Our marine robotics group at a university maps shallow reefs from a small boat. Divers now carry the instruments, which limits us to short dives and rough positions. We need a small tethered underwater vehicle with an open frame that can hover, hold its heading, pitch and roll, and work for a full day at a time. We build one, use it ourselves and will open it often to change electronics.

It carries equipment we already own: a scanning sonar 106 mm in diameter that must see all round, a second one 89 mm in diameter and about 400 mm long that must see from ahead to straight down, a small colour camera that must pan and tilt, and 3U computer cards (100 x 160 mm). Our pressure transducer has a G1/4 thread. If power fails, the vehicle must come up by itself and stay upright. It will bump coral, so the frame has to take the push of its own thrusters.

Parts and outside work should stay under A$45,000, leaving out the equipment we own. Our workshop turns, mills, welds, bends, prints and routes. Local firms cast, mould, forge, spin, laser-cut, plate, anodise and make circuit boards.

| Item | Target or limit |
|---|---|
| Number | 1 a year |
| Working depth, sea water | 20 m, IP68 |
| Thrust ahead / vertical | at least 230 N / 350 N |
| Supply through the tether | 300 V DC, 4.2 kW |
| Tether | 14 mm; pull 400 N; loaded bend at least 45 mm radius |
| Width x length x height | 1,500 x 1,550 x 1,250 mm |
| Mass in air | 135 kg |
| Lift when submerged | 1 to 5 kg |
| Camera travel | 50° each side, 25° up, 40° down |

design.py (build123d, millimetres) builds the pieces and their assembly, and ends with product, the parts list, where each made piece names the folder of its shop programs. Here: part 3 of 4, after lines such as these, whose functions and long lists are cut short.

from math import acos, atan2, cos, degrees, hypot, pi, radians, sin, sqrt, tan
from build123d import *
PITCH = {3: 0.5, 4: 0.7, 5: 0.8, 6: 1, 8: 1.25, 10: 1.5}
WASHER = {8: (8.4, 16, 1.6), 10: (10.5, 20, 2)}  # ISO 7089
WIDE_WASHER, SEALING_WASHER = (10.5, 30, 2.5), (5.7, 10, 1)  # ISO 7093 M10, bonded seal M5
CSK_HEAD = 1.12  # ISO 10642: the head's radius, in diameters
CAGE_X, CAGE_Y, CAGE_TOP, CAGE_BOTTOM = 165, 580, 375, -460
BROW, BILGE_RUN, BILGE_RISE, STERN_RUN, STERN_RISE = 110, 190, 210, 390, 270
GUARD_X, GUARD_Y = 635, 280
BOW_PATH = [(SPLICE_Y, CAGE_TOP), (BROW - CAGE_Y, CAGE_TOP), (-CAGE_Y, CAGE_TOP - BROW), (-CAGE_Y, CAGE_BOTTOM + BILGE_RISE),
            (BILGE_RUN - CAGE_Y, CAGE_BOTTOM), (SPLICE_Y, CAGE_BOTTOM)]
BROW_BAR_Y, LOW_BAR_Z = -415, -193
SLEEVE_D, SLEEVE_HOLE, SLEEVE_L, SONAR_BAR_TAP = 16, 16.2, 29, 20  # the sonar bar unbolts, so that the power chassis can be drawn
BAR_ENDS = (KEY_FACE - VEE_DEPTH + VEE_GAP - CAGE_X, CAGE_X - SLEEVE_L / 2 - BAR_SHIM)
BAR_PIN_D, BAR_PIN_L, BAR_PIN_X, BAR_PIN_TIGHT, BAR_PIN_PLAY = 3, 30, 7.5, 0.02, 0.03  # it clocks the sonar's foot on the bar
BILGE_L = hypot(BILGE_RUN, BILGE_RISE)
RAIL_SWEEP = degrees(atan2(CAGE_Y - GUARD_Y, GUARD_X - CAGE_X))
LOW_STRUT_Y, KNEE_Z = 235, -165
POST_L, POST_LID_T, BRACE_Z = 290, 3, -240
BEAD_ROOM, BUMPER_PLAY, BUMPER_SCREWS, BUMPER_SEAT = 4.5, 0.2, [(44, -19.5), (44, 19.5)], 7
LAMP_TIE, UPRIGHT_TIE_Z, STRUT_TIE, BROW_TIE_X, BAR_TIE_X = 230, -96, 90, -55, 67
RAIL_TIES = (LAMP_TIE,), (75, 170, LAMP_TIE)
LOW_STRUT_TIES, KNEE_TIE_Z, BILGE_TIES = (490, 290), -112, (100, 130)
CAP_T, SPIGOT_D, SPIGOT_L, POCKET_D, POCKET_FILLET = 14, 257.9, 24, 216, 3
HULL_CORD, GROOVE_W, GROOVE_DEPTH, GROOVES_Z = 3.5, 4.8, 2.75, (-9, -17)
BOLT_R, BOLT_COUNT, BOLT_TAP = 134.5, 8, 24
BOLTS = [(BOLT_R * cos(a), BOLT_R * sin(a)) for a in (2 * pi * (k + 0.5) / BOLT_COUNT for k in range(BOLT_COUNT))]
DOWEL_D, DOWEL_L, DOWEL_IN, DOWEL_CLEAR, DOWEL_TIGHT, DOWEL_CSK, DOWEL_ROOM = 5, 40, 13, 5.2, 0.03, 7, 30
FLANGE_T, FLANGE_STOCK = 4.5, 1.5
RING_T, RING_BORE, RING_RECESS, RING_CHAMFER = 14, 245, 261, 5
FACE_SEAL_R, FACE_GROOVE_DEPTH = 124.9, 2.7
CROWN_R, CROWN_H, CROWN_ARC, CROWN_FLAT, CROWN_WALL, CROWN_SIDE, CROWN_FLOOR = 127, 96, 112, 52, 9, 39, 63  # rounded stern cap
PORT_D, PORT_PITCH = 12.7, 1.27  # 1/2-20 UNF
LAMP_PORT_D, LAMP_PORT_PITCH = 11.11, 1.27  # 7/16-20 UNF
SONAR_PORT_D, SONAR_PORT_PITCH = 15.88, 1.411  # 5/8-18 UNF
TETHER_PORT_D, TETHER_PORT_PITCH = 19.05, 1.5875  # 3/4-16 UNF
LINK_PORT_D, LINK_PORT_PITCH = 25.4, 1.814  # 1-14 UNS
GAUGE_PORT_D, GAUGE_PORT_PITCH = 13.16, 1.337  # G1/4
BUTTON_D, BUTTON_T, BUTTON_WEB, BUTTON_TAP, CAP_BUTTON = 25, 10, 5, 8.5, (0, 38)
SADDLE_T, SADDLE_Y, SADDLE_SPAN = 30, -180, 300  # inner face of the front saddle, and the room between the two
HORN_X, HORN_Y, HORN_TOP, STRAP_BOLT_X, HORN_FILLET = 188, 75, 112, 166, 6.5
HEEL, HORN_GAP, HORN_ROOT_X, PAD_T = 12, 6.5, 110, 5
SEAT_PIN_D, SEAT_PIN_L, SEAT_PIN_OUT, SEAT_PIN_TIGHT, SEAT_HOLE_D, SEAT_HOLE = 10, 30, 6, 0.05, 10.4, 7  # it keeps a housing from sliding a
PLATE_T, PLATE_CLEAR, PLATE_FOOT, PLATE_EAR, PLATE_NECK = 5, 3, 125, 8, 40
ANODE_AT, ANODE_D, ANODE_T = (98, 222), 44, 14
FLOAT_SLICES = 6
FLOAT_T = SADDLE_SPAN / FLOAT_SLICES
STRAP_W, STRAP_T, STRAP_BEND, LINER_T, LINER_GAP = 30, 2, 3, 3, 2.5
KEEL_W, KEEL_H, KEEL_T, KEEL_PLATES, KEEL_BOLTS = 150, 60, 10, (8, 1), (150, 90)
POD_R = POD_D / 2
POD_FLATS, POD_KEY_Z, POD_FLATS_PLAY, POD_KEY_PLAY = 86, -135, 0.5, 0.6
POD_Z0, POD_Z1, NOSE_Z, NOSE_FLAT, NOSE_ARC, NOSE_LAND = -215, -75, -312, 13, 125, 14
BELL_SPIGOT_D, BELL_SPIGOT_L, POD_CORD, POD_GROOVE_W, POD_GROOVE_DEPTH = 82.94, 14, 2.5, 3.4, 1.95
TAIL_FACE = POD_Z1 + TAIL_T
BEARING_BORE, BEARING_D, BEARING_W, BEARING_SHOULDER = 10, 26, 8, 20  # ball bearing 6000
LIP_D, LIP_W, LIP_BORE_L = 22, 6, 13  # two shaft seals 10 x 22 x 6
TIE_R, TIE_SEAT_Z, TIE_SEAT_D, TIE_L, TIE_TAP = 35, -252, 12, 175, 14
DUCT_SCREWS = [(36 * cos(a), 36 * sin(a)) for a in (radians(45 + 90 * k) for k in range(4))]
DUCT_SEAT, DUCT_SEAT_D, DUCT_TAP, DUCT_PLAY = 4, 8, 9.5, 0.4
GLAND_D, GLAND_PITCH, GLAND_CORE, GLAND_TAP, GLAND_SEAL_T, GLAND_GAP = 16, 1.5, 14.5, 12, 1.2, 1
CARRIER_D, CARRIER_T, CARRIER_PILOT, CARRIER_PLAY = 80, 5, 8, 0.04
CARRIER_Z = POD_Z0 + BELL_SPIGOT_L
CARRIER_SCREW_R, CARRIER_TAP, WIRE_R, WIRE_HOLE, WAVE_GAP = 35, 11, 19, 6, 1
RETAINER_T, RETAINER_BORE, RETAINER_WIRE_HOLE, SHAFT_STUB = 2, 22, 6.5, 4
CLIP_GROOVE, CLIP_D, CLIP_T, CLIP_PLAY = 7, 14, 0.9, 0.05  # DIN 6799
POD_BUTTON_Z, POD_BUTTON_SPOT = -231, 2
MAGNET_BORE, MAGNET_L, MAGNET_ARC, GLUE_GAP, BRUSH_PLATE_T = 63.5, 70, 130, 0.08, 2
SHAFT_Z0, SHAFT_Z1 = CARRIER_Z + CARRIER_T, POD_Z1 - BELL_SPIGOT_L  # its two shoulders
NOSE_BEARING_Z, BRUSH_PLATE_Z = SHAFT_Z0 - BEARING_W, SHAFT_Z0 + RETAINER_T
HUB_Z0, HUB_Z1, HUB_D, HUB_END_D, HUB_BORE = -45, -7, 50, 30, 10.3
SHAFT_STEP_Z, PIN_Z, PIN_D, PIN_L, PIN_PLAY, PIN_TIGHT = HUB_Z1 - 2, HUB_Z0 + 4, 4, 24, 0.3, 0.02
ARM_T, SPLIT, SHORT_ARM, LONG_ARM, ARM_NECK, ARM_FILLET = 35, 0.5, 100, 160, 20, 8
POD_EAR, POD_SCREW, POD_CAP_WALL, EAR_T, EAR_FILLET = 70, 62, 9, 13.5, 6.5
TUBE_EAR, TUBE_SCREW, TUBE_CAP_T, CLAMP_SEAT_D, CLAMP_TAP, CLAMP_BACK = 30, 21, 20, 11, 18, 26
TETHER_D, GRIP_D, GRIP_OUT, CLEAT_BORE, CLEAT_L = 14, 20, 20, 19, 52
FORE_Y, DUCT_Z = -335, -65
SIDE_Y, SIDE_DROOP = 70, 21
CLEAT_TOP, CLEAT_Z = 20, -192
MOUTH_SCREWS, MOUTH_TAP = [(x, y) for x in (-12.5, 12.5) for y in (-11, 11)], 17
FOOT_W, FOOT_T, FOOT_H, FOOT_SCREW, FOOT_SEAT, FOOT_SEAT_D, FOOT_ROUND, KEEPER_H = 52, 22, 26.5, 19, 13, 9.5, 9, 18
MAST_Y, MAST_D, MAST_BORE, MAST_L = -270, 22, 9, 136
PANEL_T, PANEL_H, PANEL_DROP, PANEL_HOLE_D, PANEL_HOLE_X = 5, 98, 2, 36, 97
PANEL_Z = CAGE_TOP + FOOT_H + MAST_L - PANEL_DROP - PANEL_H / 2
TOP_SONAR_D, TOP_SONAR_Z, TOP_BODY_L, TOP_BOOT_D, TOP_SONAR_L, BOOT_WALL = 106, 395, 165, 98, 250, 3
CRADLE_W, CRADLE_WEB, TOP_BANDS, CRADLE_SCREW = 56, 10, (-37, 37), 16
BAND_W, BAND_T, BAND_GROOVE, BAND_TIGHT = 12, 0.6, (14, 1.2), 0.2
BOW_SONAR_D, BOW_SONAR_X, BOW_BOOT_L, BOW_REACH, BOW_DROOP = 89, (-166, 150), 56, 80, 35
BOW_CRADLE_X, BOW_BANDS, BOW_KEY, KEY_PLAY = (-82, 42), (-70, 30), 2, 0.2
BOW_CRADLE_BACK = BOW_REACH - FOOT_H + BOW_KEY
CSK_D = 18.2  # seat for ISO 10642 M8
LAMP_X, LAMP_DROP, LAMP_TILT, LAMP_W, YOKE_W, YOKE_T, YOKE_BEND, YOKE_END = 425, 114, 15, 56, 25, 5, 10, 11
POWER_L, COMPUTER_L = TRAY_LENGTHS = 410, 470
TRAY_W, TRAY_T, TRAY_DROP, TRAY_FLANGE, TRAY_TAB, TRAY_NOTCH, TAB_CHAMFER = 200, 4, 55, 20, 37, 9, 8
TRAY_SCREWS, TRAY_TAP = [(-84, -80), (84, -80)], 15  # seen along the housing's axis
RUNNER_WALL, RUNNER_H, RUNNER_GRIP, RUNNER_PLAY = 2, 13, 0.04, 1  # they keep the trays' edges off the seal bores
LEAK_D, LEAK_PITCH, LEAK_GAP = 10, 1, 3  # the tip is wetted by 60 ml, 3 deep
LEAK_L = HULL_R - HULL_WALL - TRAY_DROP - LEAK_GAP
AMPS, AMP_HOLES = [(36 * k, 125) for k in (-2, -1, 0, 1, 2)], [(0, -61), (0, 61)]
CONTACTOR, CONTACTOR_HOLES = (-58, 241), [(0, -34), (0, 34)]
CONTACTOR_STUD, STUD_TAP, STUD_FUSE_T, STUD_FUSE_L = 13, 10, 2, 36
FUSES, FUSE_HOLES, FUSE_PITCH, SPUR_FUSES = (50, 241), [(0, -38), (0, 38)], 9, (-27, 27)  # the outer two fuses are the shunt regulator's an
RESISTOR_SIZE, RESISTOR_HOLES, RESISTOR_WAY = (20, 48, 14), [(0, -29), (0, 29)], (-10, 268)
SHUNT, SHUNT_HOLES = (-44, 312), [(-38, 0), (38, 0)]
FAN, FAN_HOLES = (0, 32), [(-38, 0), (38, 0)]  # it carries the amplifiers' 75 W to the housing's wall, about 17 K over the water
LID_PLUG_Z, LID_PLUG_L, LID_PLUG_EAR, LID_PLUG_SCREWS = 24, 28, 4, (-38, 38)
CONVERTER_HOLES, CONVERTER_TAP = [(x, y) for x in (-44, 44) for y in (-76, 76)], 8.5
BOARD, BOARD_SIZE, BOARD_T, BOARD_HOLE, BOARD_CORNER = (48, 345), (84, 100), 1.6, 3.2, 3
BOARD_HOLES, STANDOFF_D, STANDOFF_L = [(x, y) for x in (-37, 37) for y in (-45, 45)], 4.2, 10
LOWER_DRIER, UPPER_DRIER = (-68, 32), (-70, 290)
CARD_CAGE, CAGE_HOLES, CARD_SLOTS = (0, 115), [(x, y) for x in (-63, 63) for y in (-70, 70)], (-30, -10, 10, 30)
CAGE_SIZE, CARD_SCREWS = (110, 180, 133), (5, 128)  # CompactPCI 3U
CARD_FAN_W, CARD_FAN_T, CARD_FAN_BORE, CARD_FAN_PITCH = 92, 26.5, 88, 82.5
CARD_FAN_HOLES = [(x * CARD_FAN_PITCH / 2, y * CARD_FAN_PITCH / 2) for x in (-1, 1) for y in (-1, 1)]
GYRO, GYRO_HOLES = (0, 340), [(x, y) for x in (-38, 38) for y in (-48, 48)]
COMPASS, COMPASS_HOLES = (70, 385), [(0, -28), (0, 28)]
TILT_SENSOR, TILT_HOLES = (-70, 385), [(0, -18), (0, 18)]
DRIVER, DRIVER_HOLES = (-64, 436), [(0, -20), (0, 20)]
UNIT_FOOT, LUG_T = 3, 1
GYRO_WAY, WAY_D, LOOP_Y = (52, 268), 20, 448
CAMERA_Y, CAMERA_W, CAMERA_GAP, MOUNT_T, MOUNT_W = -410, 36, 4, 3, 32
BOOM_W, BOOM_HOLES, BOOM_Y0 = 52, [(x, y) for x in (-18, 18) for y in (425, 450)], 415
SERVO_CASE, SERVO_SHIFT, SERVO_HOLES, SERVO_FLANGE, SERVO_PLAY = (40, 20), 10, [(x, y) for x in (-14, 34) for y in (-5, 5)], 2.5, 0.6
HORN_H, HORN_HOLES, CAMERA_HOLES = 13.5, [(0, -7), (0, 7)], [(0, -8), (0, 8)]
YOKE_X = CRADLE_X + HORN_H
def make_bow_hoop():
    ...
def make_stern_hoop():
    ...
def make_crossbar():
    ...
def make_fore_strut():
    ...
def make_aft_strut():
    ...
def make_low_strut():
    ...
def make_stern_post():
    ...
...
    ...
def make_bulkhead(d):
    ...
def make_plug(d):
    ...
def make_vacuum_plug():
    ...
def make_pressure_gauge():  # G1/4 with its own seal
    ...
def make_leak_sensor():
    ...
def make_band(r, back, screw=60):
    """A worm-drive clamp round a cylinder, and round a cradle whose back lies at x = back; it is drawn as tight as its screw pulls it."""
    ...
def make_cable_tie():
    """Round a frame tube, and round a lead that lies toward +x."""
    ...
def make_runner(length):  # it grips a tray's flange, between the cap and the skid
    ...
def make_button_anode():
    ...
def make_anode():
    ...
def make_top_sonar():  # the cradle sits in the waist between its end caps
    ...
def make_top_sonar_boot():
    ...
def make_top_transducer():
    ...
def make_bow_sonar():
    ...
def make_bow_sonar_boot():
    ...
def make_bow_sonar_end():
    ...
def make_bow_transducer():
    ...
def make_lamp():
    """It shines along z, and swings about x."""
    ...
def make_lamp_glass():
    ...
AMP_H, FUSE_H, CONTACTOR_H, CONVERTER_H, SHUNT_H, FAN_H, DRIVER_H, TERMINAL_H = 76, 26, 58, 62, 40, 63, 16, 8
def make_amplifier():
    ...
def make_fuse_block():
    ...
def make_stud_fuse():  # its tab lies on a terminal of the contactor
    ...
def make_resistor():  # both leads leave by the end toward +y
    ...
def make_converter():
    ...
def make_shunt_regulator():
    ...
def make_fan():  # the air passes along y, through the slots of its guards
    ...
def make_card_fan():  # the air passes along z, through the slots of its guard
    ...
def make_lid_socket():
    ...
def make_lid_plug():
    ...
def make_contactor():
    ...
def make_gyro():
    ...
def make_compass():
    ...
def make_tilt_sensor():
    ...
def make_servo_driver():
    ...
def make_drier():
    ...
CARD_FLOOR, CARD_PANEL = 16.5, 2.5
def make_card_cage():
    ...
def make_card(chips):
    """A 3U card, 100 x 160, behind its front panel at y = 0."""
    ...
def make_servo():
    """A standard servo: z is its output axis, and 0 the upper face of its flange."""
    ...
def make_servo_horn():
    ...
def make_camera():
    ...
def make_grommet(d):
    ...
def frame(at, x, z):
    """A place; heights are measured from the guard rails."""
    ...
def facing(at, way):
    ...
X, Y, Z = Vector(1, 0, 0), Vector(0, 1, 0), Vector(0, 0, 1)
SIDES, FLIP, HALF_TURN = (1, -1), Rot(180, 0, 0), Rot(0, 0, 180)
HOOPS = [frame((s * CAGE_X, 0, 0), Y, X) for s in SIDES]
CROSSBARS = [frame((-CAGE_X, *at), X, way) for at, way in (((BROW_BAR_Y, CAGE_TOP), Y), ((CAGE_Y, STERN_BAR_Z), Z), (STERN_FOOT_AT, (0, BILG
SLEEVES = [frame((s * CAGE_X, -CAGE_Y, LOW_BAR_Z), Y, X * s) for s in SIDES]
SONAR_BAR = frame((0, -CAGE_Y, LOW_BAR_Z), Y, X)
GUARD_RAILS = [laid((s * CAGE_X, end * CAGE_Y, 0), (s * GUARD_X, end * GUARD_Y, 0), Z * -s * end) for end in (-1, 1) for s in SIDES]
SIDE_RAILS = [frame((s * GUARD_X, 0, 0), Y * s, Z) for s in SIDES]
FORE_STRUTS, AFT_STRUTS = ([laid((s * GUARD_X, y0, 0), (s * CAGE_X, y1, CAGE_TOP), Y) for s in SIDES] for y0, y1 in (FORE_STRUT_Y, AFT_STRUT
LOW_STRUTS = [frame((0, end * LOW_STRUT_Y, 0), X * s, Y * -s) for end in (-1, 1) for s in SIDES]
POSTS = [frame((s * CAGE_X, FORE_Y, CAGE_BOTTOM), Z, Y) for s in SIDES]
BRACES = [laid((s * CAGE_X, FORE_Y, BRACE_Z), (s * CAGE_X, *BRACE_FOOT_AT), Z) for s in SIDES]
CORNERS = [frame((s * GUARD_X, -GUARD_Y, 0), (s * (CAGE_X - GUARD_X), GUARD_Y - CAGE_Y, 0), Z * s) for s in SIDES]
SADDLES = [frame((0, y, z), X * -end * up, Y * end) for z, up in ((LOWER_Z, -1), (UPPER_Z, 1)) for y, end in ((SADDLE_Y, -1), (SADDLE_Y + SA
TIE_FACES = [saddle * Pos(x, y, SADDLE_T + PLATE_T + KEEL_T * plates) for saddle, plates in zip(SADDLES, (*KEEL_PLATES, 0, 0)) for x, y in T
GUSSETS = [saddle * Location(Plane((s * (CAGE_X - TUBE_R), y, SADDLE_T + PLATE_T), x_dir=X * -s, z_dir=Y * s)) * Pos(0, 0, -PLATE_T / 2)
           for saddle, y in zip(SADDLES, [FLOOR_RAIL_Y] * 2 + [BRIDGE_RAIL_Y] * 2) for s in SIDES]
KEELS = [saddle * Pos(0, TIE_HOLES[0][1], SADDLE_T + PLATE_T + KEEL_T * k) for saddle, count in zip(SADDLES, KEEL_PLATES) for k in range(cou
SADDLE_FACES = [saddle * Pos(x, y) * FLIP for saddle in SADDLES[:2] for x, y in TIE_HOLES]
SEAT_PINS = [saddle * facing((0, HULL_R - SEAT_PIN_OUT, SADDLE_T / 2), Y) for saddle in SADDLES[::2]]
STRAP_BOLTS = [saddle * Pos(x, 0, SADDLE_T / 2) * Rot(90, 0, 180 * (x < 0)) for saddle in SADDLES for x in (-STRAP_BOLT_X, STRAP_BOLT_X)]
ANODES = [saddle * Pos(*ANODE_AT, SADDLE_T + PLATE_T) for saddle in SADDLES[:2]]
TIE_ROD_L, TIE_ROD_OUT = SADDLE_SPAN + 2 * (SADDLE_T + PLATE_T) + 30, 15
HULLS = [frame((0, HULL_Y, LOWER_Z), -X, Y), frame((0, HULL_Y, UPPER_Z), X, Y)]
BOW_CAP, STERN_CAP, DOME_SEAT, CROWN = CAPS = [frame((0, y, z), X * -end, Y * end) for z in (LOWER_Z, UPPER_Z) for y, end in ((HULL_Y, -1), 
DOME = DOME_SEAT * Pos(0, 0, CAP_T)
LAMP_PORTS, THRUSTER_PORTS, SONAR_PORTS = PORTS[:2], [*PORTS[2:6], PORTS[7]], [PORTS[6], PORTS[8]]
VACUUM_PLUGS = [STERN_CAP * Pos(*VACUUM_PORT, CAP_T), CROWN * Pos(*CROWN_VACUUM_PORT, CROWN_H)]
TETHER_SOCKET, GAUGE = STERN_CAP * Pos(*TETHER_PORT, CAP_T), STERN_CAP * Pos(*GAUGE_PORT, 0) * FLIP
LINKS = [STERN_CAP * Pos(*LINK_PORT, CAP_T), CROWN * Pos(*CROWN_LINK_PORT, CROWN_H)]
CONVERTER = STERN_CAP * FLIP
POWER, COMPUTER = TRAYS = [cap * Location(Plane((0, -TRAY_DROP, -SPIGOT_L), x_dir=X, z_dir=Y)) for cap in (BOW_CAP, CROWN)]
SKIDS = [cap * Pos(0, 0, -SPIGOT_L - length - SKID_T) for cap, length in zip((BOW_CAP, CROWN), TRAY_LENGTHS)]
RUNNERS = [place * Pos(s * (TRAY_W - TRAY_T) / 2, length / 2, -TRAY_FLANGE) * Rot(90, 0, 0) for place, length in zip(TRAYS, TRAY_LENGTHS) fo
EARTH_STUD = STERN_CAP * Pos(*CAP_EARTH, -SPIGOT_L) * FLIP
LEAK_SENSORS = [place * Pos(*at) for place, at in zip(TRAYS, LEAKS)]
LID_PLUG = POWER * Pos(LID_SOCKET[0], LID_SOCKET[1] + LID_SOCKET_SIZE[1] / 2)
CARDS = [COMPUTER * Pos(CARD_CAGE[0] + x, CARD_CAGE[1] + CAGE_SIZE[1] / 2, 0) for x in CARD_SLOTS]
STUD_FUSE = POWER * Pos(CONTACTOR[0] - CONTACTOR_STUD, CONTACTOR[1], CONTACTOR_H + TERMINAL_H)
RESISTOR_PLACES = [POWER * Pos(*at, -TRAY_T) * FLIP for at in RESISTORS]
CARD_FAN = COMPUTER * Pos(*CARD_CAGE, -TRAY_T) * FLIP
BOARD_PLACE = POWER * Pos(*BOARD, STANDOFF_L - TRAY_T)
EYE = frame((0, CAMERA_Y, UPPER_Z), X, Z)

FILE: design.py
PAN_SERVO, TILT_SERVO = SERVOS = [EYE * Pos(0, 0, -TRAY_DROP) * Rot(0, 0, 90), EYE * Location(Plane((YOKE_X, 0, 0), x_dir=Z, z_dir=-X))]

# thrusters: fore pair, side pair, stern; x points to the frame tube that carries each
DROOP = Vector(cos(radians(SIDE_DROOP)), 0, sin(radians(SIDE_DROOP)))
THRUSTERS = [*(frame((s * (CAGE_X + SHORT_ARM), FORE_Y, DUCT_Z), X * -s, Z) for s in SIDES),
             *(frame((s * (GUARD_X - LONG_ARM * DROOP.X), SIDE_Y, -LONG_ARM * DROOP.Z), (s * DROOP.X, 0, DROOP.Z), Y) for s in SIDES),
             frame((0, CAGE_Y - LONG_ARM, DUCT_Z), Y, Z)]
NOSES = [t * Rot(0, 0, turn) for t, turn in zip(THRUSTERS, (180, 0, 0, 180, 0))]  # each is turned so that its anode faces aft, down or aside
BUTTONS = [STERN_CAP * Pos(*CAP_BUTTON, CAP_T), CROWN * Pos(*CAP_BUTTON, CROWN_H), *(nose * facing((0, POD_R - POD_BUTTON_SPOT, POD_BUTTON_Z), Y) for nose in NOSES)]
ARM_LENGTHS = [SHORT_ARM] * 2 + [LONG_ARM] * 3
ARMS = [t * Pos(0, 0, POD_KEY_Z - ARM_T / 2) for t in THRUSTERS]
CLEATS = [frame(at, way, -Z) * Pos(-CLEAT_L, 0, -ARM_T / 2) for at, way in (((0, CAGE_Y, CLEAT_TOP - ARM_T / 2), -Y), ((CAGE_X, CAGE_Y, CLEAT_Z), (1, -1, 0)))]
BELLMOUTH, GRIPS = CLEATS[0] * FLIP, [CLEATS[0], CLEATS[1] * Pos(0, 0, -GRIP_OUT / 2)]
TUBE_CAPS = [place * Pos(length, 0, 0) for place, length in zip(ARMS + CLEATS, ARM_LENGTHS + [CLEAT_L] * 2)]
POD_CAPS, CLEAT_CAPS = [arm * HALF_TURN for arm in ARMS], [cleat * HALF_TURN for cleat in CLEATS]
CLAMP_SCREWS = [cap * facing((SPLIT + EAR_T, s * y, ARM_T / 2), X) for caps, y in ((TUBE_CAPS, TUBE_SCREW), (POD_CAPS, POD_SCREW), (CLEAT_CAPS, TUBE_SCREW)) for cap in caps for s in SIDES]

# rail clamps: masts, bow sonar, lamps
BOW_WAY = Vector(0, -cos(radians(BOW_DROOP)), -sin(radians(BOW_DROOP)))
LAMP_Y = (LAMP_X - CAGE_X) * tan(radians(RAIL_SWEEP)) - CAGE_Y
FEET = [place * Pos(0, 0, -FOOT_T / 2) for place in (
    *(frame((s * CAGE_X, MAST_Y, CAGE_TOP), Z, Y) for s in SIDES), frame((0, -CAGE_Y, LOW_BAR_Z), BOW_WAY, X),
    *(frame((s * LAMP_X, LAMP_Y, 0), -Z, (s * (GUARD_X - CAGE_X), CAGE_Y - GUARD_Y, 0)) for s in SIDES))]
MASTS = [frame((s * CAGE_X, MAST_Y, CAGE_TOP + FOOT_H), X, Z) for s in SIDES]
PANEL = frame((0, MAST_Y + PANEL_T / 2, PANEL_Z), X, -Y)
TOP_CRADLE = frame((0, MAST_Y - PANEL_T / 2 - TOP_CRADLE_BACK, PANEL_Z), Y, Z)
TOP_SONAR = frame((0, TOP_CRADLE.position.Y, TOP_SONAR_Z), X, Z)
BOW_SONAR = frame(Vector(0, -CAGE_Y, LOW_BAR_Z) + BOW_WAY * BOW_REACH, -BOW_WAY, X)
YOKES = [frame((s * LAMP_X, LAMP_Y, -LAMP_DROP), X, Z) for s in SIDES]
LAMPS = [yoke * Rot(90 + LAMP_TILT, 0, 0) for yoke in YOKES]

# where leads lie against the tubes, port and starboard: z runs with the lead, which lies toward +x
RAIL_WAYS = [Vector(s * (GUARD_X - CAGE_X), CAGE_Y - GUARD_Y, 0).normalized() for s in SIDES]
STRUT_WAYS = [Vector(s * (GUARD_X - CAGE_X), 0, KNEE_Z - CAGE_BOTTOM).normalized() for s in SIDES]
BILGE_WAY = Vector(0, BILGE_RUN, -BILGE_RISE) / BILGE_L
ON_RAILS = [[frame(Vector(s * CAGE_X, -CAGE_Y, 0) + along * far, -Z, along) for far in ties] for s, along, ties in zip(SIDES, RAIL_WAYS, RAIL_TIES)]
ON_STRUTS = [[*(frame(Vector(s * GUARD_X, -LOW_STRUT_Y, KNEE_Z) - along * far, -Y, along) for far in (*LOW_STRUT_TIES, STRUT_TIE)),
              frame((s * GUARD_X, -LOW_STRUT_Y, KNEE_TIE_Z), -Y, Z)] for s, along in zip(SIDES, STRUT_WAYS)]
ON_UPRIGHTS = [frame((s * CAGE_X, -CAGE_Y, UPRIGHT_TIE_Z), Y, Z) for s in SIDES]
ON_BILGES = [[frame(Vector(s * CAGE_X, *BOW_PATH[3]) + BILGE_WAY * far, X * -s + BILGE_WAY.cross(X) * lean, BILGE_WAY) for far, lean in zip(BILGE_TIES, (0.6, -0.4))] for s in SIDES]
ON_BROW, ON_BAR = frame((BROW_TIE_X, BROW_BAR_Y, CAGE_TOP), Y, -X), frame((BAR_TIE_X, -CAGE_Y, LOW_BAR_Z), Y, X)
CABLE_TIES = [(ON_BROW, "Crossbar-1"), (ON_BAR, "Sonar bar-1"), *((place, f"{tube}-{k + 1}") for k in range(2) for tube, places in (
    ("Guard rail", ON_RAILS[k]), ("Bow hoop", [ON_UPRIGHTS[k], *ON_BILGES[k]]), ("Low strut", ON_STRUTS[k])) for place in places)]


def on_thrusters(piece, *places):
    return [thruster * place * piece for thruster in THRUSTERS for place in places or [Location()]]


if __name__ == "__main__":
    bow_hoop, stern_hoop, crossbar, guard_rail, side_rail = make_bow_hoop(), make_stern_hoop(), make_crossbar(), make_guard_rail(), make_side_rail()
    fore_strut, aft_strut, low_strut, post, post_lid = make_fore_strut(), make_aft_strut(), make_low_strut(), make_fore_post(), make_post_lid()
    brace, peg, strap_pad, nut_pad, gusset = make_post_brace(), make_clamp_peg(), make_strap_pad(), make_nut_pad(), make_gusset()
    bridge_plate, floor_plate, bumper_cover, bumper_base = make_bridge_plate(), make_floor_plate(), make_bumper_cover(), make_bumper_base()
    saddle, float_slice, strap, liner = make_saddle(), make_float_slice(), make_strap(), make_strap_liner()
    hull_tube, keel, skid, short_arm, long_arm = make_hull_tube(), make_keel(), make_tray_skid(), make_short_arm(), make_long_arm()
    pod_cap, tube_cap, cleat, cleat_cap = make_pod_cap(), make_tube_cap(), make_cleat(), make_cleat_cap()
    rail_foot, rail_keeper, mast, lamp_yoke = make_rail_foot(), make_rail_keeper(), make_mast(), make_lamp_yoke()
    m3x6, m4x6, m4x8, m5x16, m5x25, m6x12 = (make_cap_screw(*size) for size in ((3, 6), (4, 6), (4, 8), (5, 16), (5, 25), (6, 12)))
    m4x10, m4x12, m5x12, m6x30, m6x35, m6x50, m8x16 = (make_cap_screw(*size) for size in ((4, 10), (4, 12), (5, 12), (6, 30), (6, 35), (6, 50), (8, 16)))
    m4x30, m5x50, resistor, grommet = make_cap_screw(4, 30), make_cap_screw(5, 50), make_resistor(), make_grommet(WAY_D)
    m8x30, m8x50, m8x60, m8x150 = (make_hex_bolt(8, length) for length in (30, 50, 60, 150))
    wide_washer, keel_bolt, saddle_bolt = make_ring(*WIDE_WASHER), *(make_hex_bolt(10, length) for length in KEEL_BOLTS)
    seat_pin, button, cable_tie, nose_bell = make_pin(SEAT_PIN_D, SEAT_PIN_L), make_button_anode(), make_cable_tie(), make_nose_bell()
    power_runner, computer_runner, link_socket, link_plug = make_runner(POWER_L), make_runner(COMPUTER_L), make_bulkhead(LINK_PORT_D), make_plug(LINK_PORT_D)
    grip = make_ring(TETHER_D, GRIP_D, ARM_T + GRIP_OUT)
    lamp_ring, lamp_socket, lamp_plug = make_o_ring(*PORT_SEAL[LAMP_PORT_D]), make_bulkhead(LAMP_PORT_D), make_plug(LAMP_PORT_D)
    sonar_ring, sonar_socket, sonar_plug = make_o_ring(*PORT_SEAL[SONAR_PORT_D]), make_bulkhead(SONAR_PORT_D), make_plug(SONAR_PORT_D)
    washer8, washer10, nut8, nut10 = make_ring(*WASHER[8]), make_ring(*WASHER[10]), make_lock_nut(8), make_lock_nut(10)
    tapping, tie_rod, dowel, anode = make_tapping_screw(), make_pin(10, TIE_ROD_L, -TIE_ROD_L), make_pin(DOWEL_D, DOWEL_L), make_anode()
    hull_ring, port_ring, link_ring = make_o_ring(252, HULL_CORD), make_o_ring(*PORT_SEAL[PORT_D]), make_o_ring(*PORT_SEAL[LINK_PORT_D])
    bulkhead, plug, vacuum_plug, leak_sensor = make_bulkhead(PORT_D), make_plug(PORT_D), make_vacuum_plug(), make_leak_sensor()

    top_band = make_band(TOP_SONAR_D / 2 - BAND_TIGHT, TOP_CRADLE_BACK - BAND_GROOVE[1])
    bow_band, lamp, glass = make_band(BOW_SONAR_D / 2 - BAND_TIGHT, BOW_CRADLE_BACK, 110), make_lamp(), make_lamp_glass()
    amplifier, drier, standoff, servo, horn = make_amplifier(), make_drier(), make_ring(3, STANDOFF_D, STANDOFF_L), make_servo(), make_servo_horn()
    W8, W10, RING_Z = WASHER[8][2], WASHER[10][2], Pos(0, 0, 0.28 * PORT_SEAL[PORT_D][1])
    BEARINGS = Pos(0, 0, NOSE_BEARING_Z), Pos(0, 0, SHAFT_Z1)

    assembly = Compound(children=[
        *[place * bow_hoop for place in HOOPS],  # Bow hoop
        *[place * stern_hoop for place in HOOPS],  # Stern hoop
        *[place * crossbar for place in CROSSBARS],  # Crossbar
        *[place * guard_rail for place in GUARD_RAILS],  # Guard rail
        *[place * side_rail for place in SIDE_RAILS],  # Side rail
        *[place * fore_strut for place in FORE_STRUTS],  # Fore strut
        *[place * aft_strut for place in AFT_STRUTS],  # Aft strut
        *[place * low_strut for place in LOW_STRUTS],  # Low strut
        *[place * post for place in POSTS],  # Fore post
        *[place * facing((POST_L, 0, 0), X) * post_lid for place in POSTS],  # Post lid
        *[place * brace for place in BRACES],  # Post brace
        frame((0, 0, 0), Y, X) * make_stern_post(),  # Stern post-1
        *[place * Pos(0, 0, ARM_T / 2) * peg for place in TUBE_CAPS],  # Clamp peg
        SLEEVES[0] * make_bar_sleeve(),  # Bar sleeve-1
        SLEEVES[1] * make_key_sleeve(),  # Key sleeve-1
        SONAR_BAR * make_sonar_bar(),  # Sonar bar-1
        SONAR_BAR * facing(BAR_PIN_AT, BAR_PIN_WAY) * make_pin(BAR_PIN_D, BAR_PIN_L),  # Bar pin-1
        SONAR_BAR * Pos(0, 0, BAR_ENDS[1]) * washer8,  # Bar shim-1
        *[place * Pos(0, 0, SLEEVE_L / 2) * washer8 for place in SLEEVES],  # Bar washer
        *[place * Pos(0, 0, SLEEVE_L / 2 + W8) * m8x50 for place in SLEEVES],  # Bar bolt
        *[place * Pos(0, 0, SADDLE_T) * floor_plate for place in SADDLES[:2]],  # Floor plate
        *[place * Pos(0, 0, SADDLE_T) * bridge_plate for place in SADDLES[2:]],  # Bridge plate
        *[place * gusset for place in GUSSETS],  # Gusset
        *[place * bumper_cover for place in CORNERS],  # Bumper cover
        *[place * bumper_base for place in CORNERS],  # Bumper base
        *[place * Pos(*at, BUMPER_SEAT) * tapping for place in CORNERS for at in BUMPER_SCREWS],  # Bumper screw

        *[place * saddle for place in SADDLES],  # Saddle
        *[SADDLES[2] * Pos(0, 0, -FLOAT_T * (k + 1)) * float_slice for k in range(FLOAT_SLICES)],  # Float slice
        *[place * seat_pin for place in SEAT_PINS],  # Seat pin
        *[place * keel for place in KEELS],  # Keel
        *[place * wide_washer for place in SADDLE_FACES],  # Saddle washer
        *[place * Pos(0, 0, WIDE_WASHER[2]) * keel_bolt for place in SADDLE_FACES[:2]],  # Keel bolt
        *[place * Pos(0, 0, WIDE_WASHER[2]) * saddle_bolt for place in SADDLE_FACES[2:]],  # Saddle bolt
        *[place * washer10 for place in TIE_FACES],  # Tie washer
        *[place * Pos(0, 0, TIE_ROD_OUT) * tie_rod for place in TIE_FACES[4:6]],  # Float rod
        *[place * Pos(0, 0, W10) * nut10 for place in TIE_FACES],  # Tie nut
        *[place * anode for place in ANODES],  # Anode
        *[place * Pos(0, 0, ANODE_T) * m8x30 for place in ANODES],  # Anode bolt
        *[place * Pos(0, 0, -PLATE_T) * FLIP * nut8 for place in ANODES],  # Anode nut
        *[place * strap for place in SADDLES],  # Strap
        *[place * liner for place in SADDLES],  # Strap liner
        *[place * Pos(0, 0, STRAP_T - HORN_Y) * strap_pad for place in STRAP_BOLTS],  # Strap pad
        *[place * Pos(0, 0, STRAP_T + PAD_T - HORN_Y) * m8x60 for place in STRAP_BOLTS],  # Strap bolt
        *[place * Pos(0, 0, -HORN_TOP) * FLIP * nut_pad for place in STRAP_BOLTS],  # Nut pad
        *[place * Pos(0, 0, -HORN_TOP - PAD_T) * FLIP * nut8 for place in STRAP_BOLTS],  # Strap nut

        *[place * hull_tube for place in HULLS],  # Hull tube
        *[cap * Pos(s * BOLT_R, 0, DOWEL_IN - DOWEL_L) * dowel for cap, s in zip(CAPS, (-1, 1, 1, -1))],  # Cap dowel
        BOW_CAP * make_bow_cap(),  # Bow cap-1
        STERN_CAP * make_stern_cap(),  # Stern cap-1
        CROWN * make_crown_cap(),  # Crown cap-1
        DOME_SEAT * make_dome_seat(),  # Dome seat-1
        DOME * make_dome(),  # Dome-1
        DOME * Pos(0, 0, FLANGE_T) * make_dome_gasket(),  # Dome gasket-1
        DOME * make_dome_ring(),  # Dome ring-1
        *[cap * Pos(0, 0, z) * hull_ring for cap in CAPS for z in GROOVES_Z],  # Hull O-ring
        DOME * Pos(0, 0, HULL_CORD / 2 - FACE_GROOVE_DEPTH - 0.4) * make_o_ring(2 * FACE_SEAL_R - GROOVE_W, HULL_CORD),  # Dome O-ring-1
        *[cap * Pos(*at, CAP_T) * m6x35 for cap in (BOW_CAP, STERN_CAP, CROWN) for at in BOLTS],  # Cap screw
        *[DOME * Pos(*at, RING_T) * m6x50 for at in BOLTS],  # Dome screw
        *[place * RING_Z * port_ring for place in THRUSTER_PORTS + VACUUM_PLUGS],  # Port O-ring
        *[place * bulkhead for place in THRUSTER_PORTS],  # Bulkhead socket
        *[place * plug for place in THRUSTER_PORTS],  # Cable plug
        *[place * RING_Z * lamp_ring for place in LAMP_PORTS],  # Lamp O-ring
        *[place * lamp_socket for place in LAMP_PORTS],  # Lamp socket
        *[place * lamp_plug for place in LAMP_PORTS],  # Lamp plug
        *[place * RING_Z * sonar_ring for place in SONAR_PORTS],  # Sonar O-ring
        *[place * sonar_socket for place in SONAR_PORTS],  # Sonar socket
        *[place * sonar_plug for place in SONAR_PORTS],  # Sonar plug
        *[place * vacuum_plug for place in VACUUM_PLUGS],  # Vacuum plug
        TETHER_SOCKET * RING_Z * make_o_ring(*PORT_SEAL[TETHER_PORT_D]),  # Tether O-ring-1
        TETHER_SOCKET * make_bulkhead(TETHER_PORT_D),  # Tether socket-1
        TETHER_SOCKET * make_plug(TETHER_PORT_D),  # Tether plug-1
        GAUGE * make_pressure_gauge(),  # Pressure transducer-1
        *[place * RING_Z * link_ring for place in LINKS],  # Link O-ring
        *[place * link_socket for place in LINKS],  # Link socket
        *[place * link_plug for place in LINKS],  # Link plug
        *[place * button for place in BUTTONS],  # Button anode
        *[place * Pos(0, 0, BUTTON_WEB) * m4x12 for place in BUTTONS],  # Button screw

        POWER * make_power_tray(),  # Power tray-1
        COMPUTER * make_computer_tray(),  # Computer tray-1
        *[place * skid for place in SKIDS],  # Tray skid
        *[place * facing((x, y, z + TRAY_DROP), Y * way) * m5x16 for place, end in zip(TRAYS, TRAY_LENGTHS) for y, way in ((TRAY_T, 1), (end - TRAY_T, -1)) for x, z in TRAY_SCREWS],  # Tray screw
        *[place * power_runner for place in RUNNERS[:2]],  # Power runner
        *[place * computer_runner for place in RUNNERS[2:]],  # Computer runner
        *[place * leak_sensor for place in LEAK_SENSORS],  # Leak sensor
        *[POWER * Pos(*at) * amplifier for at in AMPS],  # Servo amplifier
        POWER * Pos(*CONTACTOR) * make_contactor(),  # Contactor-1
        STUD_FUSE * make_stud_fuse(),  # Stud fuse-1
        STUD_FUSE * Pos(0, 0, STUD_FUSE_T) * make_cap_screw(5, 10),  # Stud screw-1
        RESISTOR_PLACES[0] * resistor,  # Precharge resistor-1
        RESISTOR_PLACES[1] * resistor,  # Lamp resistor-1
        *[place * Pos(*at, UNIT_FOOT) * m4x8 for place in RESISTOR_PLACES for at in RESISTOR_HOLES],  # Resistor screw
        POWER * Pos(*FUSES) * make_fuse_block(),  # Fuse block-1
        POWER * Pos(*SHUNT) * make_shunt_regulator(),  # Shunt regulator-1
        POWER * Pos(*FAN) * make_fan(),  # Fan-1
        LID_PLUG * make_lid_socket(),  # Lid socket-1
        LID_PLUG * make_lid_plug(),  # Lid plug-1
        *[LID_PLUG * facing((x, LID_PLUG_EAR, LID_PLUG_Z), Y) * m4x12 for x in LID_PLUG_SCREWS],  # Plug screw
        CONVERTER * make_converter(),  # Converter-1
        *[CONVERTER * Pos(*at, UNIT_FOOT) * m4x10 for at in CONVERTER_HOLES],  # Converter screw
        *[place * drier for place in (POWER * Pos(*LOWER_DRIER), COMPUTER * Pos(*UPPER_DRIER))],  # Desiccant
        *[POWER * Pos(*at, UNIT_FOOT) * m4x8 for at in LOWER_TAPS],  # Power screw
        EARTH_STUD * make_ring(4.3, 8, LUG_T),  # Earth lug-1
        EARTH_STUD * Pos(0, 0, LUG_T) * m4x6,  # Earth screw-1
        *[POWER * Pos(*at, -TRAY_T) * standoff for at in STANDOFFS],  # Standoff
        BOARD_PLACE * make_leak_board(),  # Leak board-1
        *[BOARD_PLACE * Pos(*at, BOARD_T) * m3x6 for at in BOARD_HOLES],  # Board screw
        COMPUTER * Pos(*CARD_CAGE) * make_card_cage(),  # Card cage-1
        CARDS[0] * make_card([(-50, 66, 60, 12), (-115, 66, 40, 10)]),  # Supply card-1
        CARDS[1] * make_card([(-80, 70, 50, 12), (-30, 45, 24, 3), (-30, 88, 24, 3), (-125, 92, 20, 3)]),  # Processor card-1
        CARDS[2] * make_card([(-115, 60, 28, 3), (-60, 45, 18, 4), (-60, 85, 18, 4)]),  # Input card-1
        CARDS[3] * make_card([(-115, 60, 28, 3), *[(y, z, 12, 3) for y in (-35, -65) for z in (36, 56, 76, 96)]]),  # Output card-1
        *[card * facing((0, CARD_PANEL, z), Y) * m3x6 for card in CARDS for z in CARD_SCREWS],  # Card screw
        COMPUTER * Pos(*COMPASS) * make_compass(),  # Compass-1
        COMPUTER * Pos(*TILT_SENSOR) * make_tilt_sensor(),  # Tilt sensor-1
        COMPUTER * Pos(*GYRO, -TRAY_T) * FLIP * make_gyro(),  # Gyro-1
        COMPUTER * Pos(*DRIVER) * make_servo_driver(),  # Servo driver-1
        *[place * grommet for place in (COMPUTER * Pos(*GYRO_WAY), POWER * Pos(*RESISTOR_WAY))],  # Grommet
        CARD_FAN * make_card_fan(),  # Card fan-1
        *[CARD_FAN * Pos(*at, CARD_FAN_T) * m4x30 for at in CARD_FAN_HOLES],  # Fan screw
        *[COMPUTER * Pos(*at, high) * m4x8 for holes, high in ((UPPER_TAPS, UNIT_FOOT), (BOOM_HOLES, TRAY_T)) for at in holes],  # Computer screw
        *[COMPUTER * Pos(*at, -TRAY_T - UNIT_FOOT) * FLIP * m4x8 for at in GYRO_TAPS],  # Gyro screw
        COMPUTER * make_camera_boom(),  # Camera boom-1
        *[place * servo for place in SERVOS],  # Servo
        *[place * horn for place in SERVOS],  # Servo horn
        *[place * Pos(*at, -SERVO_FLANGE) * FLIP * m3x6 for place in SERVOS for at in SERVO_HOLES],  # Servo screw
        *[place * Pos(*at, HORN_H + MOUNT_T) * m3x6 for place in SERVOS for at in HORN_HOLES],  # Horn screw
        EYE * make_pan_yoke(),  # Pan yoke-1
        EYE * make_tilt_cradle(),  # Tilt cradle-1
        EYE * make_camera(),  # Camera-1
        *[EYE * Pos(*at, CAMERA_W / 2 + MOUNT_T) * m3x6 for at in CAMERA_HOLES],  # Camera screw

        *on_thrusters(make_motor_tube()),  # Motor tube
        *on_thrusters(make_magnet(), Location(), HALF_TURN),  # Magnet
        *on_thrusters(make_magnet_spacer(), Location(), HALF_TURN),  # Magnet spacer
        *[place * nose_bell for place in NOSES],  # Nose bell
        *on_thrusters(make_tail_bell()),  # Tail bell
        *on_thrusters(make_o_ring(79, POD_CORD), Pos(0, 0, NOSE_GROOVE_Z), Pos(0, 0, TAIL_GROOVE_Z)),  # Pod O-ring
        *on_thrusters(make_bearing_carrier()),  # Bearing carrier
        *on_thrusters(make_bearing_retainer(), Pos(0, 0, SHAFT_Z0)),  # Bearing retainer
        *on_thrusters(make_ring(4, WIRE_HOLE, RETAINER_T + CARRIER_T + CARRIER_PILOT), *(Pos(0, s * WIRE_R, CARRIER_Z - CARRIER_PILOT) for s in SIDES)),  # Lead bush
        *on_thrusters(make_brush_plate()),  # Brush plate
        *on_thrusters(make_cap_screw(4, 16), *(Pos(0, s * CARRIER_SCREW_R, BRUSH_PLATE_Z + BRUSH_PLATE_T) for s in SIDES)),  # Carrier screw
        *on_thrusters(make_wave_washer(), Pos(0, 0, SHAFT_Z1 + BEARING_W - 0.15)),  # Wave washer
        *on_thrusters(make_ring(15.7, BEARING_D, BEARING_W), *BEARINGS),  # Bearing outer ring
        *on_thrusters(make_ring(BEARING_BORE, 15.1, BEARING_W), *BEARINGS),  # Bearing inner ring
        *on_thrusters(make_shaft()),  # Shaft
        *on_thrusters(make_shaft_clip(), Pos(0, 0, NOSE_BEARING_Z - CLIP_T)),  # Shaft clip
        *on_thrusters(make_armature()),  # Armature
        *on_thrusters(make_lip_seal(), *(Pos(0, 0, BOSS_Z - LIP_BORE_L + k * LIP_W) for k in range(2))),  # Lip seal
        *on_thrusters(make_ring(*SEALING_WASHER), *(Pos(s * TIE_R, 0, TIE_SEAT_Z) * FLIP for s in SIDES)),  # Sealing washer
        *on_thrusters(make_cap_screw(5, TIE_L), *(Pos(s * TIE_R, 0, TIE_SEAT_Z - SEALING_WASHER[2]) * FLIP for s in SIDES)),  # Through-bolt
        *on_thrusters(make_ring(GLAND_D, GLAND_D + 3, GLAND_SEAL_T), Pos(0, 0, NOSE_Z - GLAND_GAP)),  # Gland seal
        *on_thrusters(make_gland(), Pos(0, 0, NOSE_Z - GLAND_GAP) * FLIP),  # Pod gland
        *on_thrusters(make_duct()),  # Duct
        *on_thrusters(m4x12, *(Pos(*at, TAIL_FACE + DUCT_SEAT) for at in DUCT_SCREWS)),  # Duct screw
        *on_thrusters(make_pin(PIN_D, PIN_L), facing((0, -PIN_L / 2, PIN_Z), Y)),  # Drive pin
        *on_thrusters(make_propeller()),  # Propeller
        *on_thrusters(washer8, Pos(0, 0, HUB_Z1)),  # Propeller washer
        *on_thrusters(nut8, Pos(0, 0, HUB_Z1 + W8)),  # Propeller nut
        *[place * short_arm for place in ARMS[:2]],  # Short arm
        *[place * long_arm for place in ARMS[2:]],  # Long arm
        *[place * cleat for place in CLEATS],  # Cleat
        *[place * tube_cap for place in TUBE_CAPS],  # Tube cap
        *[place * pod_cap for place in POD_CAPS],  # Pod cap
        *[place * grip for place in GRIPS],  # Tether sleeve
        *[place * cleat_cap for place in CLEAT_CAPS],  # Cleat cap
        *[place * m6x30 for place in CLAMP_SCREWS],  # Clamp screw
        BELLMOUTH * make_bellmouth(),  # Bellmouth-1
        *[CLEATS[0] * Pos(*at, ARM_T) * m5x50 for at in MOUTH_SCREWS],  # Bellmouth screw

        *[place * rail_foot for place in FEET[:3]],  # Rail foot
        *[place * HALF_TURN * rail_keeper for place in FEET[:3]],  # Rail keeper
        *[place * rail_foot for place in FEET[3:]],  # Lamp foot
        *[place * HALF_TURN * rail_keeper for place in FEET[3:]],  # Lamp keeper
        *[place * facing((FOOT_SEAT, s * FOOT_SCREW, FOOT_T / 2), X) * m5x25 for place in FEET for s in SIDES],  # Foot screw
        *[place * mast for place in MASTS],  # Mast
        *[place * Pos(0, 0, MAST_L) * washer8 for place in MASTS],  # Mast washer
        *[place * Pos(0, 0, MAST_L + W8) * m8x150 for place in MASTS],  # Mast bolt
        PANEL * make_sonar_panel(),  # Sonar panel-1
        TOP_CRADLE * make_top_cradle(),  # Top cradle-1
        *[PANEL * Pos(0, s * CRADLE_SCREW, 0) * FLIP * m5x12 for s in SIDES],  # Cradle screw
        *[TOP_CRADLE * Pos(0, 0, z) * top_band for z in TOP_BANDS],  # Top band
        TOP_SONAR * make_top_sonar(),  # Top sonar-1
        TOP_SONAR * make_top_sonar_boot(),  # Top sonar boot-1
        TOP_SONAR * make_top_transducer(),  # Top transducer-1
        BOW_SONAR * make_bow_cradle(),  # Bow cradle-1
        BOW_SONAR * facing(((BOW_SONAR_D + CSK_D) / 2 - 8 * CSK_HEAD, 0, 0), -X) * make_countersunk_screw(8, 20),  # Bow cradle screw-1
        *[BOW_SONAR * Pos(0, 0, z) * bow_band for z in BOW_BANDS],  # Bow band
        BOW_SONAR * make_bow_sonar(),  # Bow sonar-1
        BOW_SONAR * make_bow_sonar_boot(),  # Bow sonar boot-1
        BOW_SONAR * make_bow_sonar_end(),  # Bow sonar end-1
        BOW_SONAR * Rot(0, 0, -BOW_DROOP - 90) * make_bow_transducer(),  # Bow transducer-1
        *[place * lamp_yoke for place in YOKES],  # Lamp yoke
        *[place * Pos(0, 0, LAMP_DROP - FOOT_H - YOKE_T) * FLIP * m8x16 for place in YOKES],  # Yoke screw
        *[place * lamp for place in LAMPS],  # Lamp
        *[place * glass for place in LAMPS],  # Lamp glass
        *[place * facing((s * (LAMP_W / 2 + YOKE_T), 0, 0), X * s) * m6x12 for place in YOKES for s in SIDES],  # Lamp screw
        *[place * cable_tie for place, _ in CABLE_TIES],  # Cable tie
    ])

    YELLOW, BLACK, DARK, BRIGHT, STEEL = "#f4dc32 paint", "#1b1c1e plastic", "#1d2021 paint", "aluminium", "stainless steel"
    AL, SHEET, A4, POM = "aluminium 6061-T6", "aluminium 5052-H32", "stainless steel 316", "acetal (POM)"
    MOTOR = "permanent-magnet brushed DC motor 24 V 250 W 1500 rpm"

    def made(names, material, finish, **more):
        return {name: {"folder": name.lower().replace(" ", "_"), "material": material, "finish": finish, **more} for name in names.split(", ")}

    def a4(sizes):
        return {name: {"bought": size, "material": A4, "finish": STEEL} for name, size in sizes.items()}

    def bought(what, finish, material, grams, threads=(), **more):
        return {"bought": what, "finish": finish, "material": material, "grams": grams, **({"threads": list(threads)} if threads else {}), **more}

    def thread(male, d, pitch, start, end):
        return {"male": male, "d": d, "pitch": pitch, "from": list(start), "to": list(end)}

    def rubber(size):
        return {"bought": size, "material": "rubber NBR", "finish": "black rubber"}

    def port_thread(d, pitch):
        return thread(True, d, pitch, (0, 0, 0), (0, 0, 1 - CAP_T))

    def sleeve_thread(d, male):
        return thread(male, socket_d(d), 1.5, (0, 0, 24 if male else 11), (0, 0, 9 if male else 24))

    TOP_UNIT = "dual-frequency pencil-beam scanning sonar with stepper head, 24 V 12 W"
    BOW_UNIT = "675 kHz fan-beam scanning sonar with stepper head, 24 V 8 W"
    LAMP_UNIT, SERVO_UNIT = "underwater halogen lamp 24 V 50 W", "geared servo with potentiometer 5 V 3 W"
    pieces = {
        **made("Bow hoop, Stern hoop, Crossbar, Guard rail, Side rail, Fore strut, Aft strut, Low strut, Floor plate, Bridge plate, Gusset", AL, YELLOW),
        **made("Fore post, Post lid, Post brace, Stern post, Clamp peg, Bar sleeve, Key sleeve, Sonar bar", AL, YELLOW),
        **made("Hull tube, Crown cap, Dome seat", AL, YELLOW),
        **made("Bow cap, Stern cap, Nose bell, Tail bell", AL, DARK),
        **made("Dome ring, Bearing carrier, Mast, Top cradle, Bow cradle", AL, BRIGHT),

        **made("Rail foot, Rail keeper", AL, "#c9ced0 paint"),
        **made("Sonar panel", AL, "#4d5a56 paint"),
        **made("Lamp foot", AL, DARK, folder="rail_foot"),
        **made("Lamp keeper", AL, DARK, folder="rail_keeper"),
        **made("Lamp yoke", SHEET, DARK),
        **made("Power tray, Computer tray, Camera boom", SHEET, BRIGHT),
        **made("Pan yoke, Tilt cradle", SHEET, DARK),
        **made("Bumper cover, Bumper base, Duct, Propeller, Magnet spacer", "PA12", BLACK),
        **made("Short arm, Long arm, Cleat, Tube cap, Pod cap, Cleat cap, Bellmouth", POM, BLACK),
        **made("Saddle", "HDPE", "#f4dc32 plastic"),
        **made("Tray skid", "HDPE", "white plastic"),
        **made("Float slice", "foam", "#f5df5a plastic"),  # rigid closed-cell PVC foam
        **made("Keel, Bearing retainer", "mild steel S235", "zinc steel"),
        **made("Motor tube", "mild steel S235", "black paint"),
        **made("Strap, Strap pad, Nut pad, Shaft", A4, STEEL),
        **made("Strap liner, Dome gasket", "rubber EPDM", "black rubber"),
        **made("Dome", "acrylic", "clear"),
        **made("Leak board", "FR4", "green plastic"),
        **a4({"Bumper screw": "TAPPING 4.2x19", "Tie washer": "ISO7089 M10", "Keel bolt": f"ISO4017 M10x{KEEL_BOLTS[0]}", "Saddle bolt": f"ISO4017 M10x{KEEL_BOLTS[1]}",
              "Float rod": f"ROD M10x{TIE_ROD_L}", "Plug screw": "ISO4762 M4x12", "Shaft clip": "DIN6799 7",
              "Seat pin": "ISO2338 10x30", "Bar washer": "ISO7089 M8", "Bar bolt": "ISO4017 M8x50", "Converter screw": "ISO4762 M4x10",
              "Tie nut": "ISO7040 M10", "Anode bolt": "ISO4017 M8x30", "Anode nut": "ISO7040 M8", "Strap bolt": "ISO4017 M8x60",
              "Button screw": "ISO4762 M4x12", "Strap nut": "ISO7040 M8", "Cap dowel": "ISO2338 5x40", "Cap screw": "ISO4762 M6x35",
              "Dome screw": "ISO4762 M6x50", "Tray screw": "ISO4762 M5x16", "Power screw": "ISO4762 M4x8", "Standoff": "STANDOFF M3x10",
              "Board screw": "ISO4762 M3x6", "Card screw": "ISO4762 M3x6", "Computer screw": "ISO4762 M4x8", "Gyro screw": "ISO4762 M4x8",
              "Servo screw": "ISO4762 M3x6", "Horn screw": "ISO4762 M3x6", "Camera screw": "ISO4762 M3x6", "Carrier screw": "ISO4762 M4x16",
              "Duct screw": "ISO4762 M4x12", "Drive pin": "ISO2338 4x24", "Propeller washer": "ISO7089 M8",
              "Propeller nut": "ISO7040 M8", "Clamp screw": "ISO4762 M6x30", "Foot screw": "ISO4762 M5x25", "Mast washer": "ISO7089 M8",
              "Mast bolt": "ISO4017 M8x150", "Cradle screw": "ISO4762 M5x12", "Bow cradle screw": "ISO10642 M8x20", "Yoke screw": "ISO4762 M8x16",
              "Lamp screw": "ISO4762 M6x12", "Earth screw": "ISO4762 M4x6", "Bar pin": f"ISO2338 {BAR_PIN_D}x{BAR_PIN_L}", "Bar shim": "ISO7089 M8",
              "Stud screw": "ISO4762 M5x10", "Resistor screw": "ISO4762 M4x8", "Fan screw": "ISO4762 M4x30", "Bellmouth screw": "ISO4762 M5x50"}),
        "Bearing outer ring": {"bought": "BEARING 6000"},
        "Bearing inner ring": {"bought": "BEARING 6000"},
        "Saddle washer": bought("wide washer ISO 7093 M10", STEEL, A4, 12),
        "Sealing washer": bought("bonded seal M5", STEEL, A4, 0.4),
        "Gland seal": bought("flat gland seal 16 x 19 x 1.2", "black rubber", "rubber NBR", 0.1),
        "Power runner": bought(f"clip-on polyethylene edge profile for 4 sheet, {POWER_L - 2 * RUNNER_PLAY} long", "white plastic", "HDPE", 23, flexible=True),
        "Computer runner": bought(f"clip-on polyethylene edge profile for 4 sheet, {COMPUTER_L - 2 * RUNNER_PLAY} long", "white plastic", "HDPE", 26, flexible=True),
        "Cable tie": bought("cable tie 7.6 x 200", BLACK, "PA6", 2, flexible=True),
        "Tether sleeve": bought(f"cable sleeve {TETHER_D} x {GRIP_D} x {ARM_T + GRIP_OUT}", "black rubber", "rubber CR", 12),
        "Pod gland": {"bought": "GLAND M16", "finish": BLACK},
        "Hull O-ring": rubber("ORING 252x3.5"),
        "Dome O-ring": rubber("ORING 245x3.5"),
        "Pod O-ring": rubber("ORING 79x2.5"),
        "Port O-ring": rubber("ORING 15x1.8"),
        "Lamp O-ring": rubber("ORING 14x1.8"),
        "Sonar O-ring": rubber("ORING 19x1.8"),
        "Tether O-ring": rubber("ORING 22x1.8"),
        "Link O-ring": rubber("ORING 28x1.8"),
        "Lead bush": bought("silicone cable bush 4 x 6 x 15", "white plastic", "silicone", 0.3),
        "Lip seal": bought("pressure rotary shaft seal 10 x 22 x 6, 5 bar", "black rubber", "rubber NBR", 3),
        "Wave washer": bought("wave washer for a 26 bearing", STEEL, "stainless spring steel 301", 0.4, flexible=True),
        "Magnet": bought(f"ferrite field magnet of a {MOTOR}", "dark grey", "ferrite", 260),
        "Armature": bought(f"wound armature with commutator of a {MOTOR}", "copper", "electrical steel M400-50A", 1150),
        "Brush plate": bought(f"brush plate with two sprung brushes of a {MOTOR}", "brown plastic", "phenolic laminate", 45),
        "Through-bolt": bought(f"trolling motor through-bolt M5 x {TIE_L}", STEEL, A4, 26, [thread(True, 5, PITCH[5], (0, 0, 22 - TIE_L), (0, 0, -TIE_L))]),
        "Anode": bought("zinc disc anode 44 x 14", "zinc", "zinc", 120),
        "Button anode": bought("zinc button anode 25 x 10", "zinc", "zinc", 27),
        "Top band": bought("worm-drive band clamp 100-120", STEEL, A4, 26, flexible=True),
        "Bow band": bought("worm-drive band clamp 90-110", STEEL, A4, 24, flexible=True),
        "Grommet": bought("grommet 20", "black rubber", "rubber EPDM", 1),
        "Bulkhead socket": bought("keyed underwater bulkhead socket 1/2-20 UNF, 2 ways, 30 A", STEEL, A4, 50, [port_thread(PORT_D, PORT_PITCH), sleeve_thread(PORT_D, True)]),
        "Cable plug": bought("keyed underwater cable plug with locking sleeve, 2 ways, 30 A", "black rubber", "PA6", 25, [sleeve_thread(PORT_D, False)]),
        "Lamp socket": bought("keyed underwater bulkhead socket 7/16-20 UNF, 3 ways, 10 A", STEEL, A4, 40,
                              [port_thread(LAMP_PORT_D, LAMP_PORT_PITCH), sleeve_thread(LAMP_PORT_D, True)]),
        "Lamp plug": bought("keyed underwater cable plug with locking sleeve, 3 ways, 10 A", "black rubber", "PA6", 20, [sleeve_thread(LAMP_PORT_D, False)]),
        "Sonar socket": bought("keyed underwater bulkhead socket 5/8-18 UNF, 6 ways, 5 A", STEEL, A4, 75,
                               [port_thread(SONAR_PORT_D, SONAR_PORT_PITCH), sleeve_thread(SONAR_PORT_D, True)]),
        "Sonar plug": bought("keyed underwater cable plug with locking sleeve, 6 ways, 5 A", "black rubber", "PA6", 35, [sleeve_thread(SONAR_PORT_D, False)]),
        "Tether socket": bought("keyed underwater hybrid bulkhead socket 3/4-16 UNF, 600 V 20 A", STEEL, A4, 110,
                                [port_thread(TETHER_PORT_D, TETHER_PORT_PITCH), sleeve_thread(TETHER_PORT_D, True)]),
        "Tether plug": bought("keyed underwater hybrid cable plug with locking sleeve, 600 V 20 A", "black rubber", "PA6", 50, [sleeve_thread(TETHER_PORT_D, False)]),
        "Link socket": bought("keyed, water-blocked underwater bulkhead socket 1-14 UNS, 25 ways and coax, 5 A", STEEL, A4, 170,
                              [port_thread(LINK_PORT_D, LINK_PORT_PITCH), sleeve_thread(LINK_PORT_D, True)]),
        "Link plug": bought("keyed underwater cable plug with locking sleeve, 25 ways and coax, 5 A", "black rubber", "PA6", 60, [sleeve_thread(LINK_PORT_D, False)]),
        "Lid socket": bought("keyed modular panel socket: 2 x 200 A, 2 x 40 A and 25 x 10 A", "grey plastic", "PBT-GF30 V0", 170,
                             [thread(False, 4, PITCH[4], (x, 0, LID_PLUG_Z), (x, -10, LID_PLUG_Z)) for x in LID_PLUG_SCREWS]),
        "Lid plug": bought("keyed modular cable plug: 2 x 200 A, 2 x 40 A and 25 x 10 A", "grey plastic", "PBT-GF30 V0", 120),
        "Vacuum plug": bought("vacuum test plug 1/2-20 UNF", STEEL, A4, 40, [port_thread(PORT_D, PORT_PITCH)]),
        "Pressure transducer": bought("pressure transducer 6 bar G1/4, 0 to 5 V", STEEL, A4, 120, [thread(True, GAUGE_PORT_D, GAUGE_PORT_PITCH, (0, 0, 0), (0, 0, -12))]),
        "Leak sensor": bought(f"optical liquid sensor M10 x 1 with a stem of {LEAK_L:g}, 5 V", "white plastic", "PPSU", 9, [thread(True, LEAK_D, LEAK_PITCH, (0, 0, 0), (0, 0, -2 * TRAY_T))]),
        "Servo amplifier": bought("four-quadrant brushed servo amplifier with enable input, 24 V, 15 A, 30 A peak", "#27407c paint", SHEET, 280),
        "Contactor": bought("sealed DC contactor 200 A, coil 24 V", BLACK, "PBT-GF30", 350,
                            [thread(False, 5, PITCH[5], *((-CONTACTOR_STUD, 0, CONTACTOR_H + TERMINAL_H - down) for down in (0, STUD_TAP)))]),
        "Stud fuse": bought("terminal-mounted blade fuse holder with a fuse of 3 A", BLACK, "PBT-GF30", 12),
        "Precharge resistor": bought("aluminium-housed wirewound resistor 4.7 ohm 50 W", BRIGHT, AL, 35),
        "Lamp resistor": bought("aluminium-housed wirewound resistor 3.9 ohm 50 W", BRIGHT, AL, 35),
        "Fuse block": bought("blade fuse block with return bar, 200 A: five fuses of 30 A, one of 15 A and one of 3 A", BLACK, "PBT-GF30", 230),
        "Converter": bought("baseplate-cooled isolated DC-DC converter 300 V to 24 V 4000 W, with a separate 24 V 10 A module, input fuses and thermal cut-out", BRIGHT, AL, 2700),
        "Shunt regulator": bought("shunt regulator 27 V with 20 mF, a braking resistor of 1 ohm and thermal cut-out", "#27407c paint", SHEET, 250),
        "Fan": bought("fan 60 x 25 on a foot, with guards, 24 V 2 W", BLACK, "PBT-GF30", 70),
        "Card fan": bought("fan 92 x 25 with guard, 12 V 2 W, 70 m3/h in free air", BLACK, "PBT-GF30", 110),
        "Earth lug": bought("ring terminal M4 for the protective earth", "tin", "copper", 0.3),
        "Desiccant": bought("silica gel canister 40 x 22", "white plastic", "PP", 25),
        "Card cage": bought("CompactPCI 3U card cage with four-slot backplane, open at floor and top", BRIGHT, SHEET, 950,
                            [thread(False, 3, PITCH[3], (x, CAGE_SIZE[1] / 2, z), (x, CAGE_SIZE[1] / 2 - 8, z)) for x in CARD_SLOTS for z in CARD_SCREWS]),
        "Supply card": bought("CompactPCI 3U supply card, 24 V in, 5 V and 12 V out, with fused front outlets", "green plastic", "FR4", 350),
        "Processor card": bought("CompactPCI 3U processor card with Ethernet and four serial lines", "green plastic", "FR4", 300),
        "Input card": bought("CompactPCI 3U analogue input card, eight channels", "green plastic", "FR4", 150),
        "Output card": bought("CompactPCI 3U analogue output card, eight channels", "green plastic", "FR4", 150),
        "Gyro": bought("fibre-optic rate gyro 12 V 2 W", "grey paint", AL, 340),
        "Compass": bought("compass and tilt unit 5 V", BLACK, "ABS", 60),
        "Tilt sensor": bought("three-axis accelerometer 5 V", "grey paint", AL, 45),
        "Servo driver": bought("serial pulse driver board in a case, RS-232 in, two channels out, 5 V", BLACK, "ABS", 25),
        "Servo": bought(SERVO_UNIT, BLACK, "PA6-GF30", 48),
        "Servo horn": bought(SERVO_UNIT, BRIGHT, AL, 6, [thread(False, 3, PITCH[3], (x, y, HORN_H), (x, y, HORN_H - 5)) for x, y in HORN_HOLES]),
        "Camera": bought("colour CCD camera with lens, 12 V 3 W", "dark grey paint", AL, 130,
                         [thread(False, 3, PITCH[3], (x, y, CAMERA_W / 2), (x, y, CAMERA_W / 2 - 6)) for x, y in CAMERA_HOLES]),
        "Top sonar": bought(TOP_UNIT, DARK, AL, 2650),
        "Top sonar boot": bought(TOP_UNIT, BLACK, "PVC", 150),
        "Top transducer": bought(TOP_UNIT, "brass", "piezoceramic", 200),
        "Bow sonar": bought(BOW_UNIT, "#b4332c paint", AL, 2300),
        "Bow sonar boot": bought(BOW_UNIT, BLACK, "PVC", 150),
        "Bow sonar end": bought(BOW_UNIT, "#56687a paint", AL, 250),
        "Bow transducer": bought(BOW_UNIT, "brass", "piezoceramic", 100),
        "Lamp": bought(LAMP_UNIT, BLACK, AL, 450, [thread(False, 6, PITCH[6], (s * LAMP_W / 2, 0, 0), (s * (LAMP_W / 2 - 12), 0, 0)) for s in SIDES]),
        "Lamp glass": bought(LAMP_UNIT, "#9fbdbd plastic", "glass", 15),
    }

    def nth(name, k, each=1):
        """The copies of a piece that belong to the k-th of like groups, counted from 0."""
        return [f"{name}-{k * each + i + 1}" for i in range(each)]

    def every(name, count):
        return nth(name, 0, count)

    def way(place, vector):
        return [round(v, 4) for v in Plane(place).from_local_coords(vector) - place.position]

    def spot(place, *at):
        return (place * Pos(*at)).position

    AXES = ["port fore thruster", "starboard fore thruster", "port side thruster", "starboard side thruster", "stern thruster"]
    TURNING = {"Shaft": 1, "Shaft clip": 1, "Armature": 1, "Bearing inner ring": 2, "Drive pin": 1, "Propeller": 1, "Propeller washer": 1, "Propeller nut": 1}
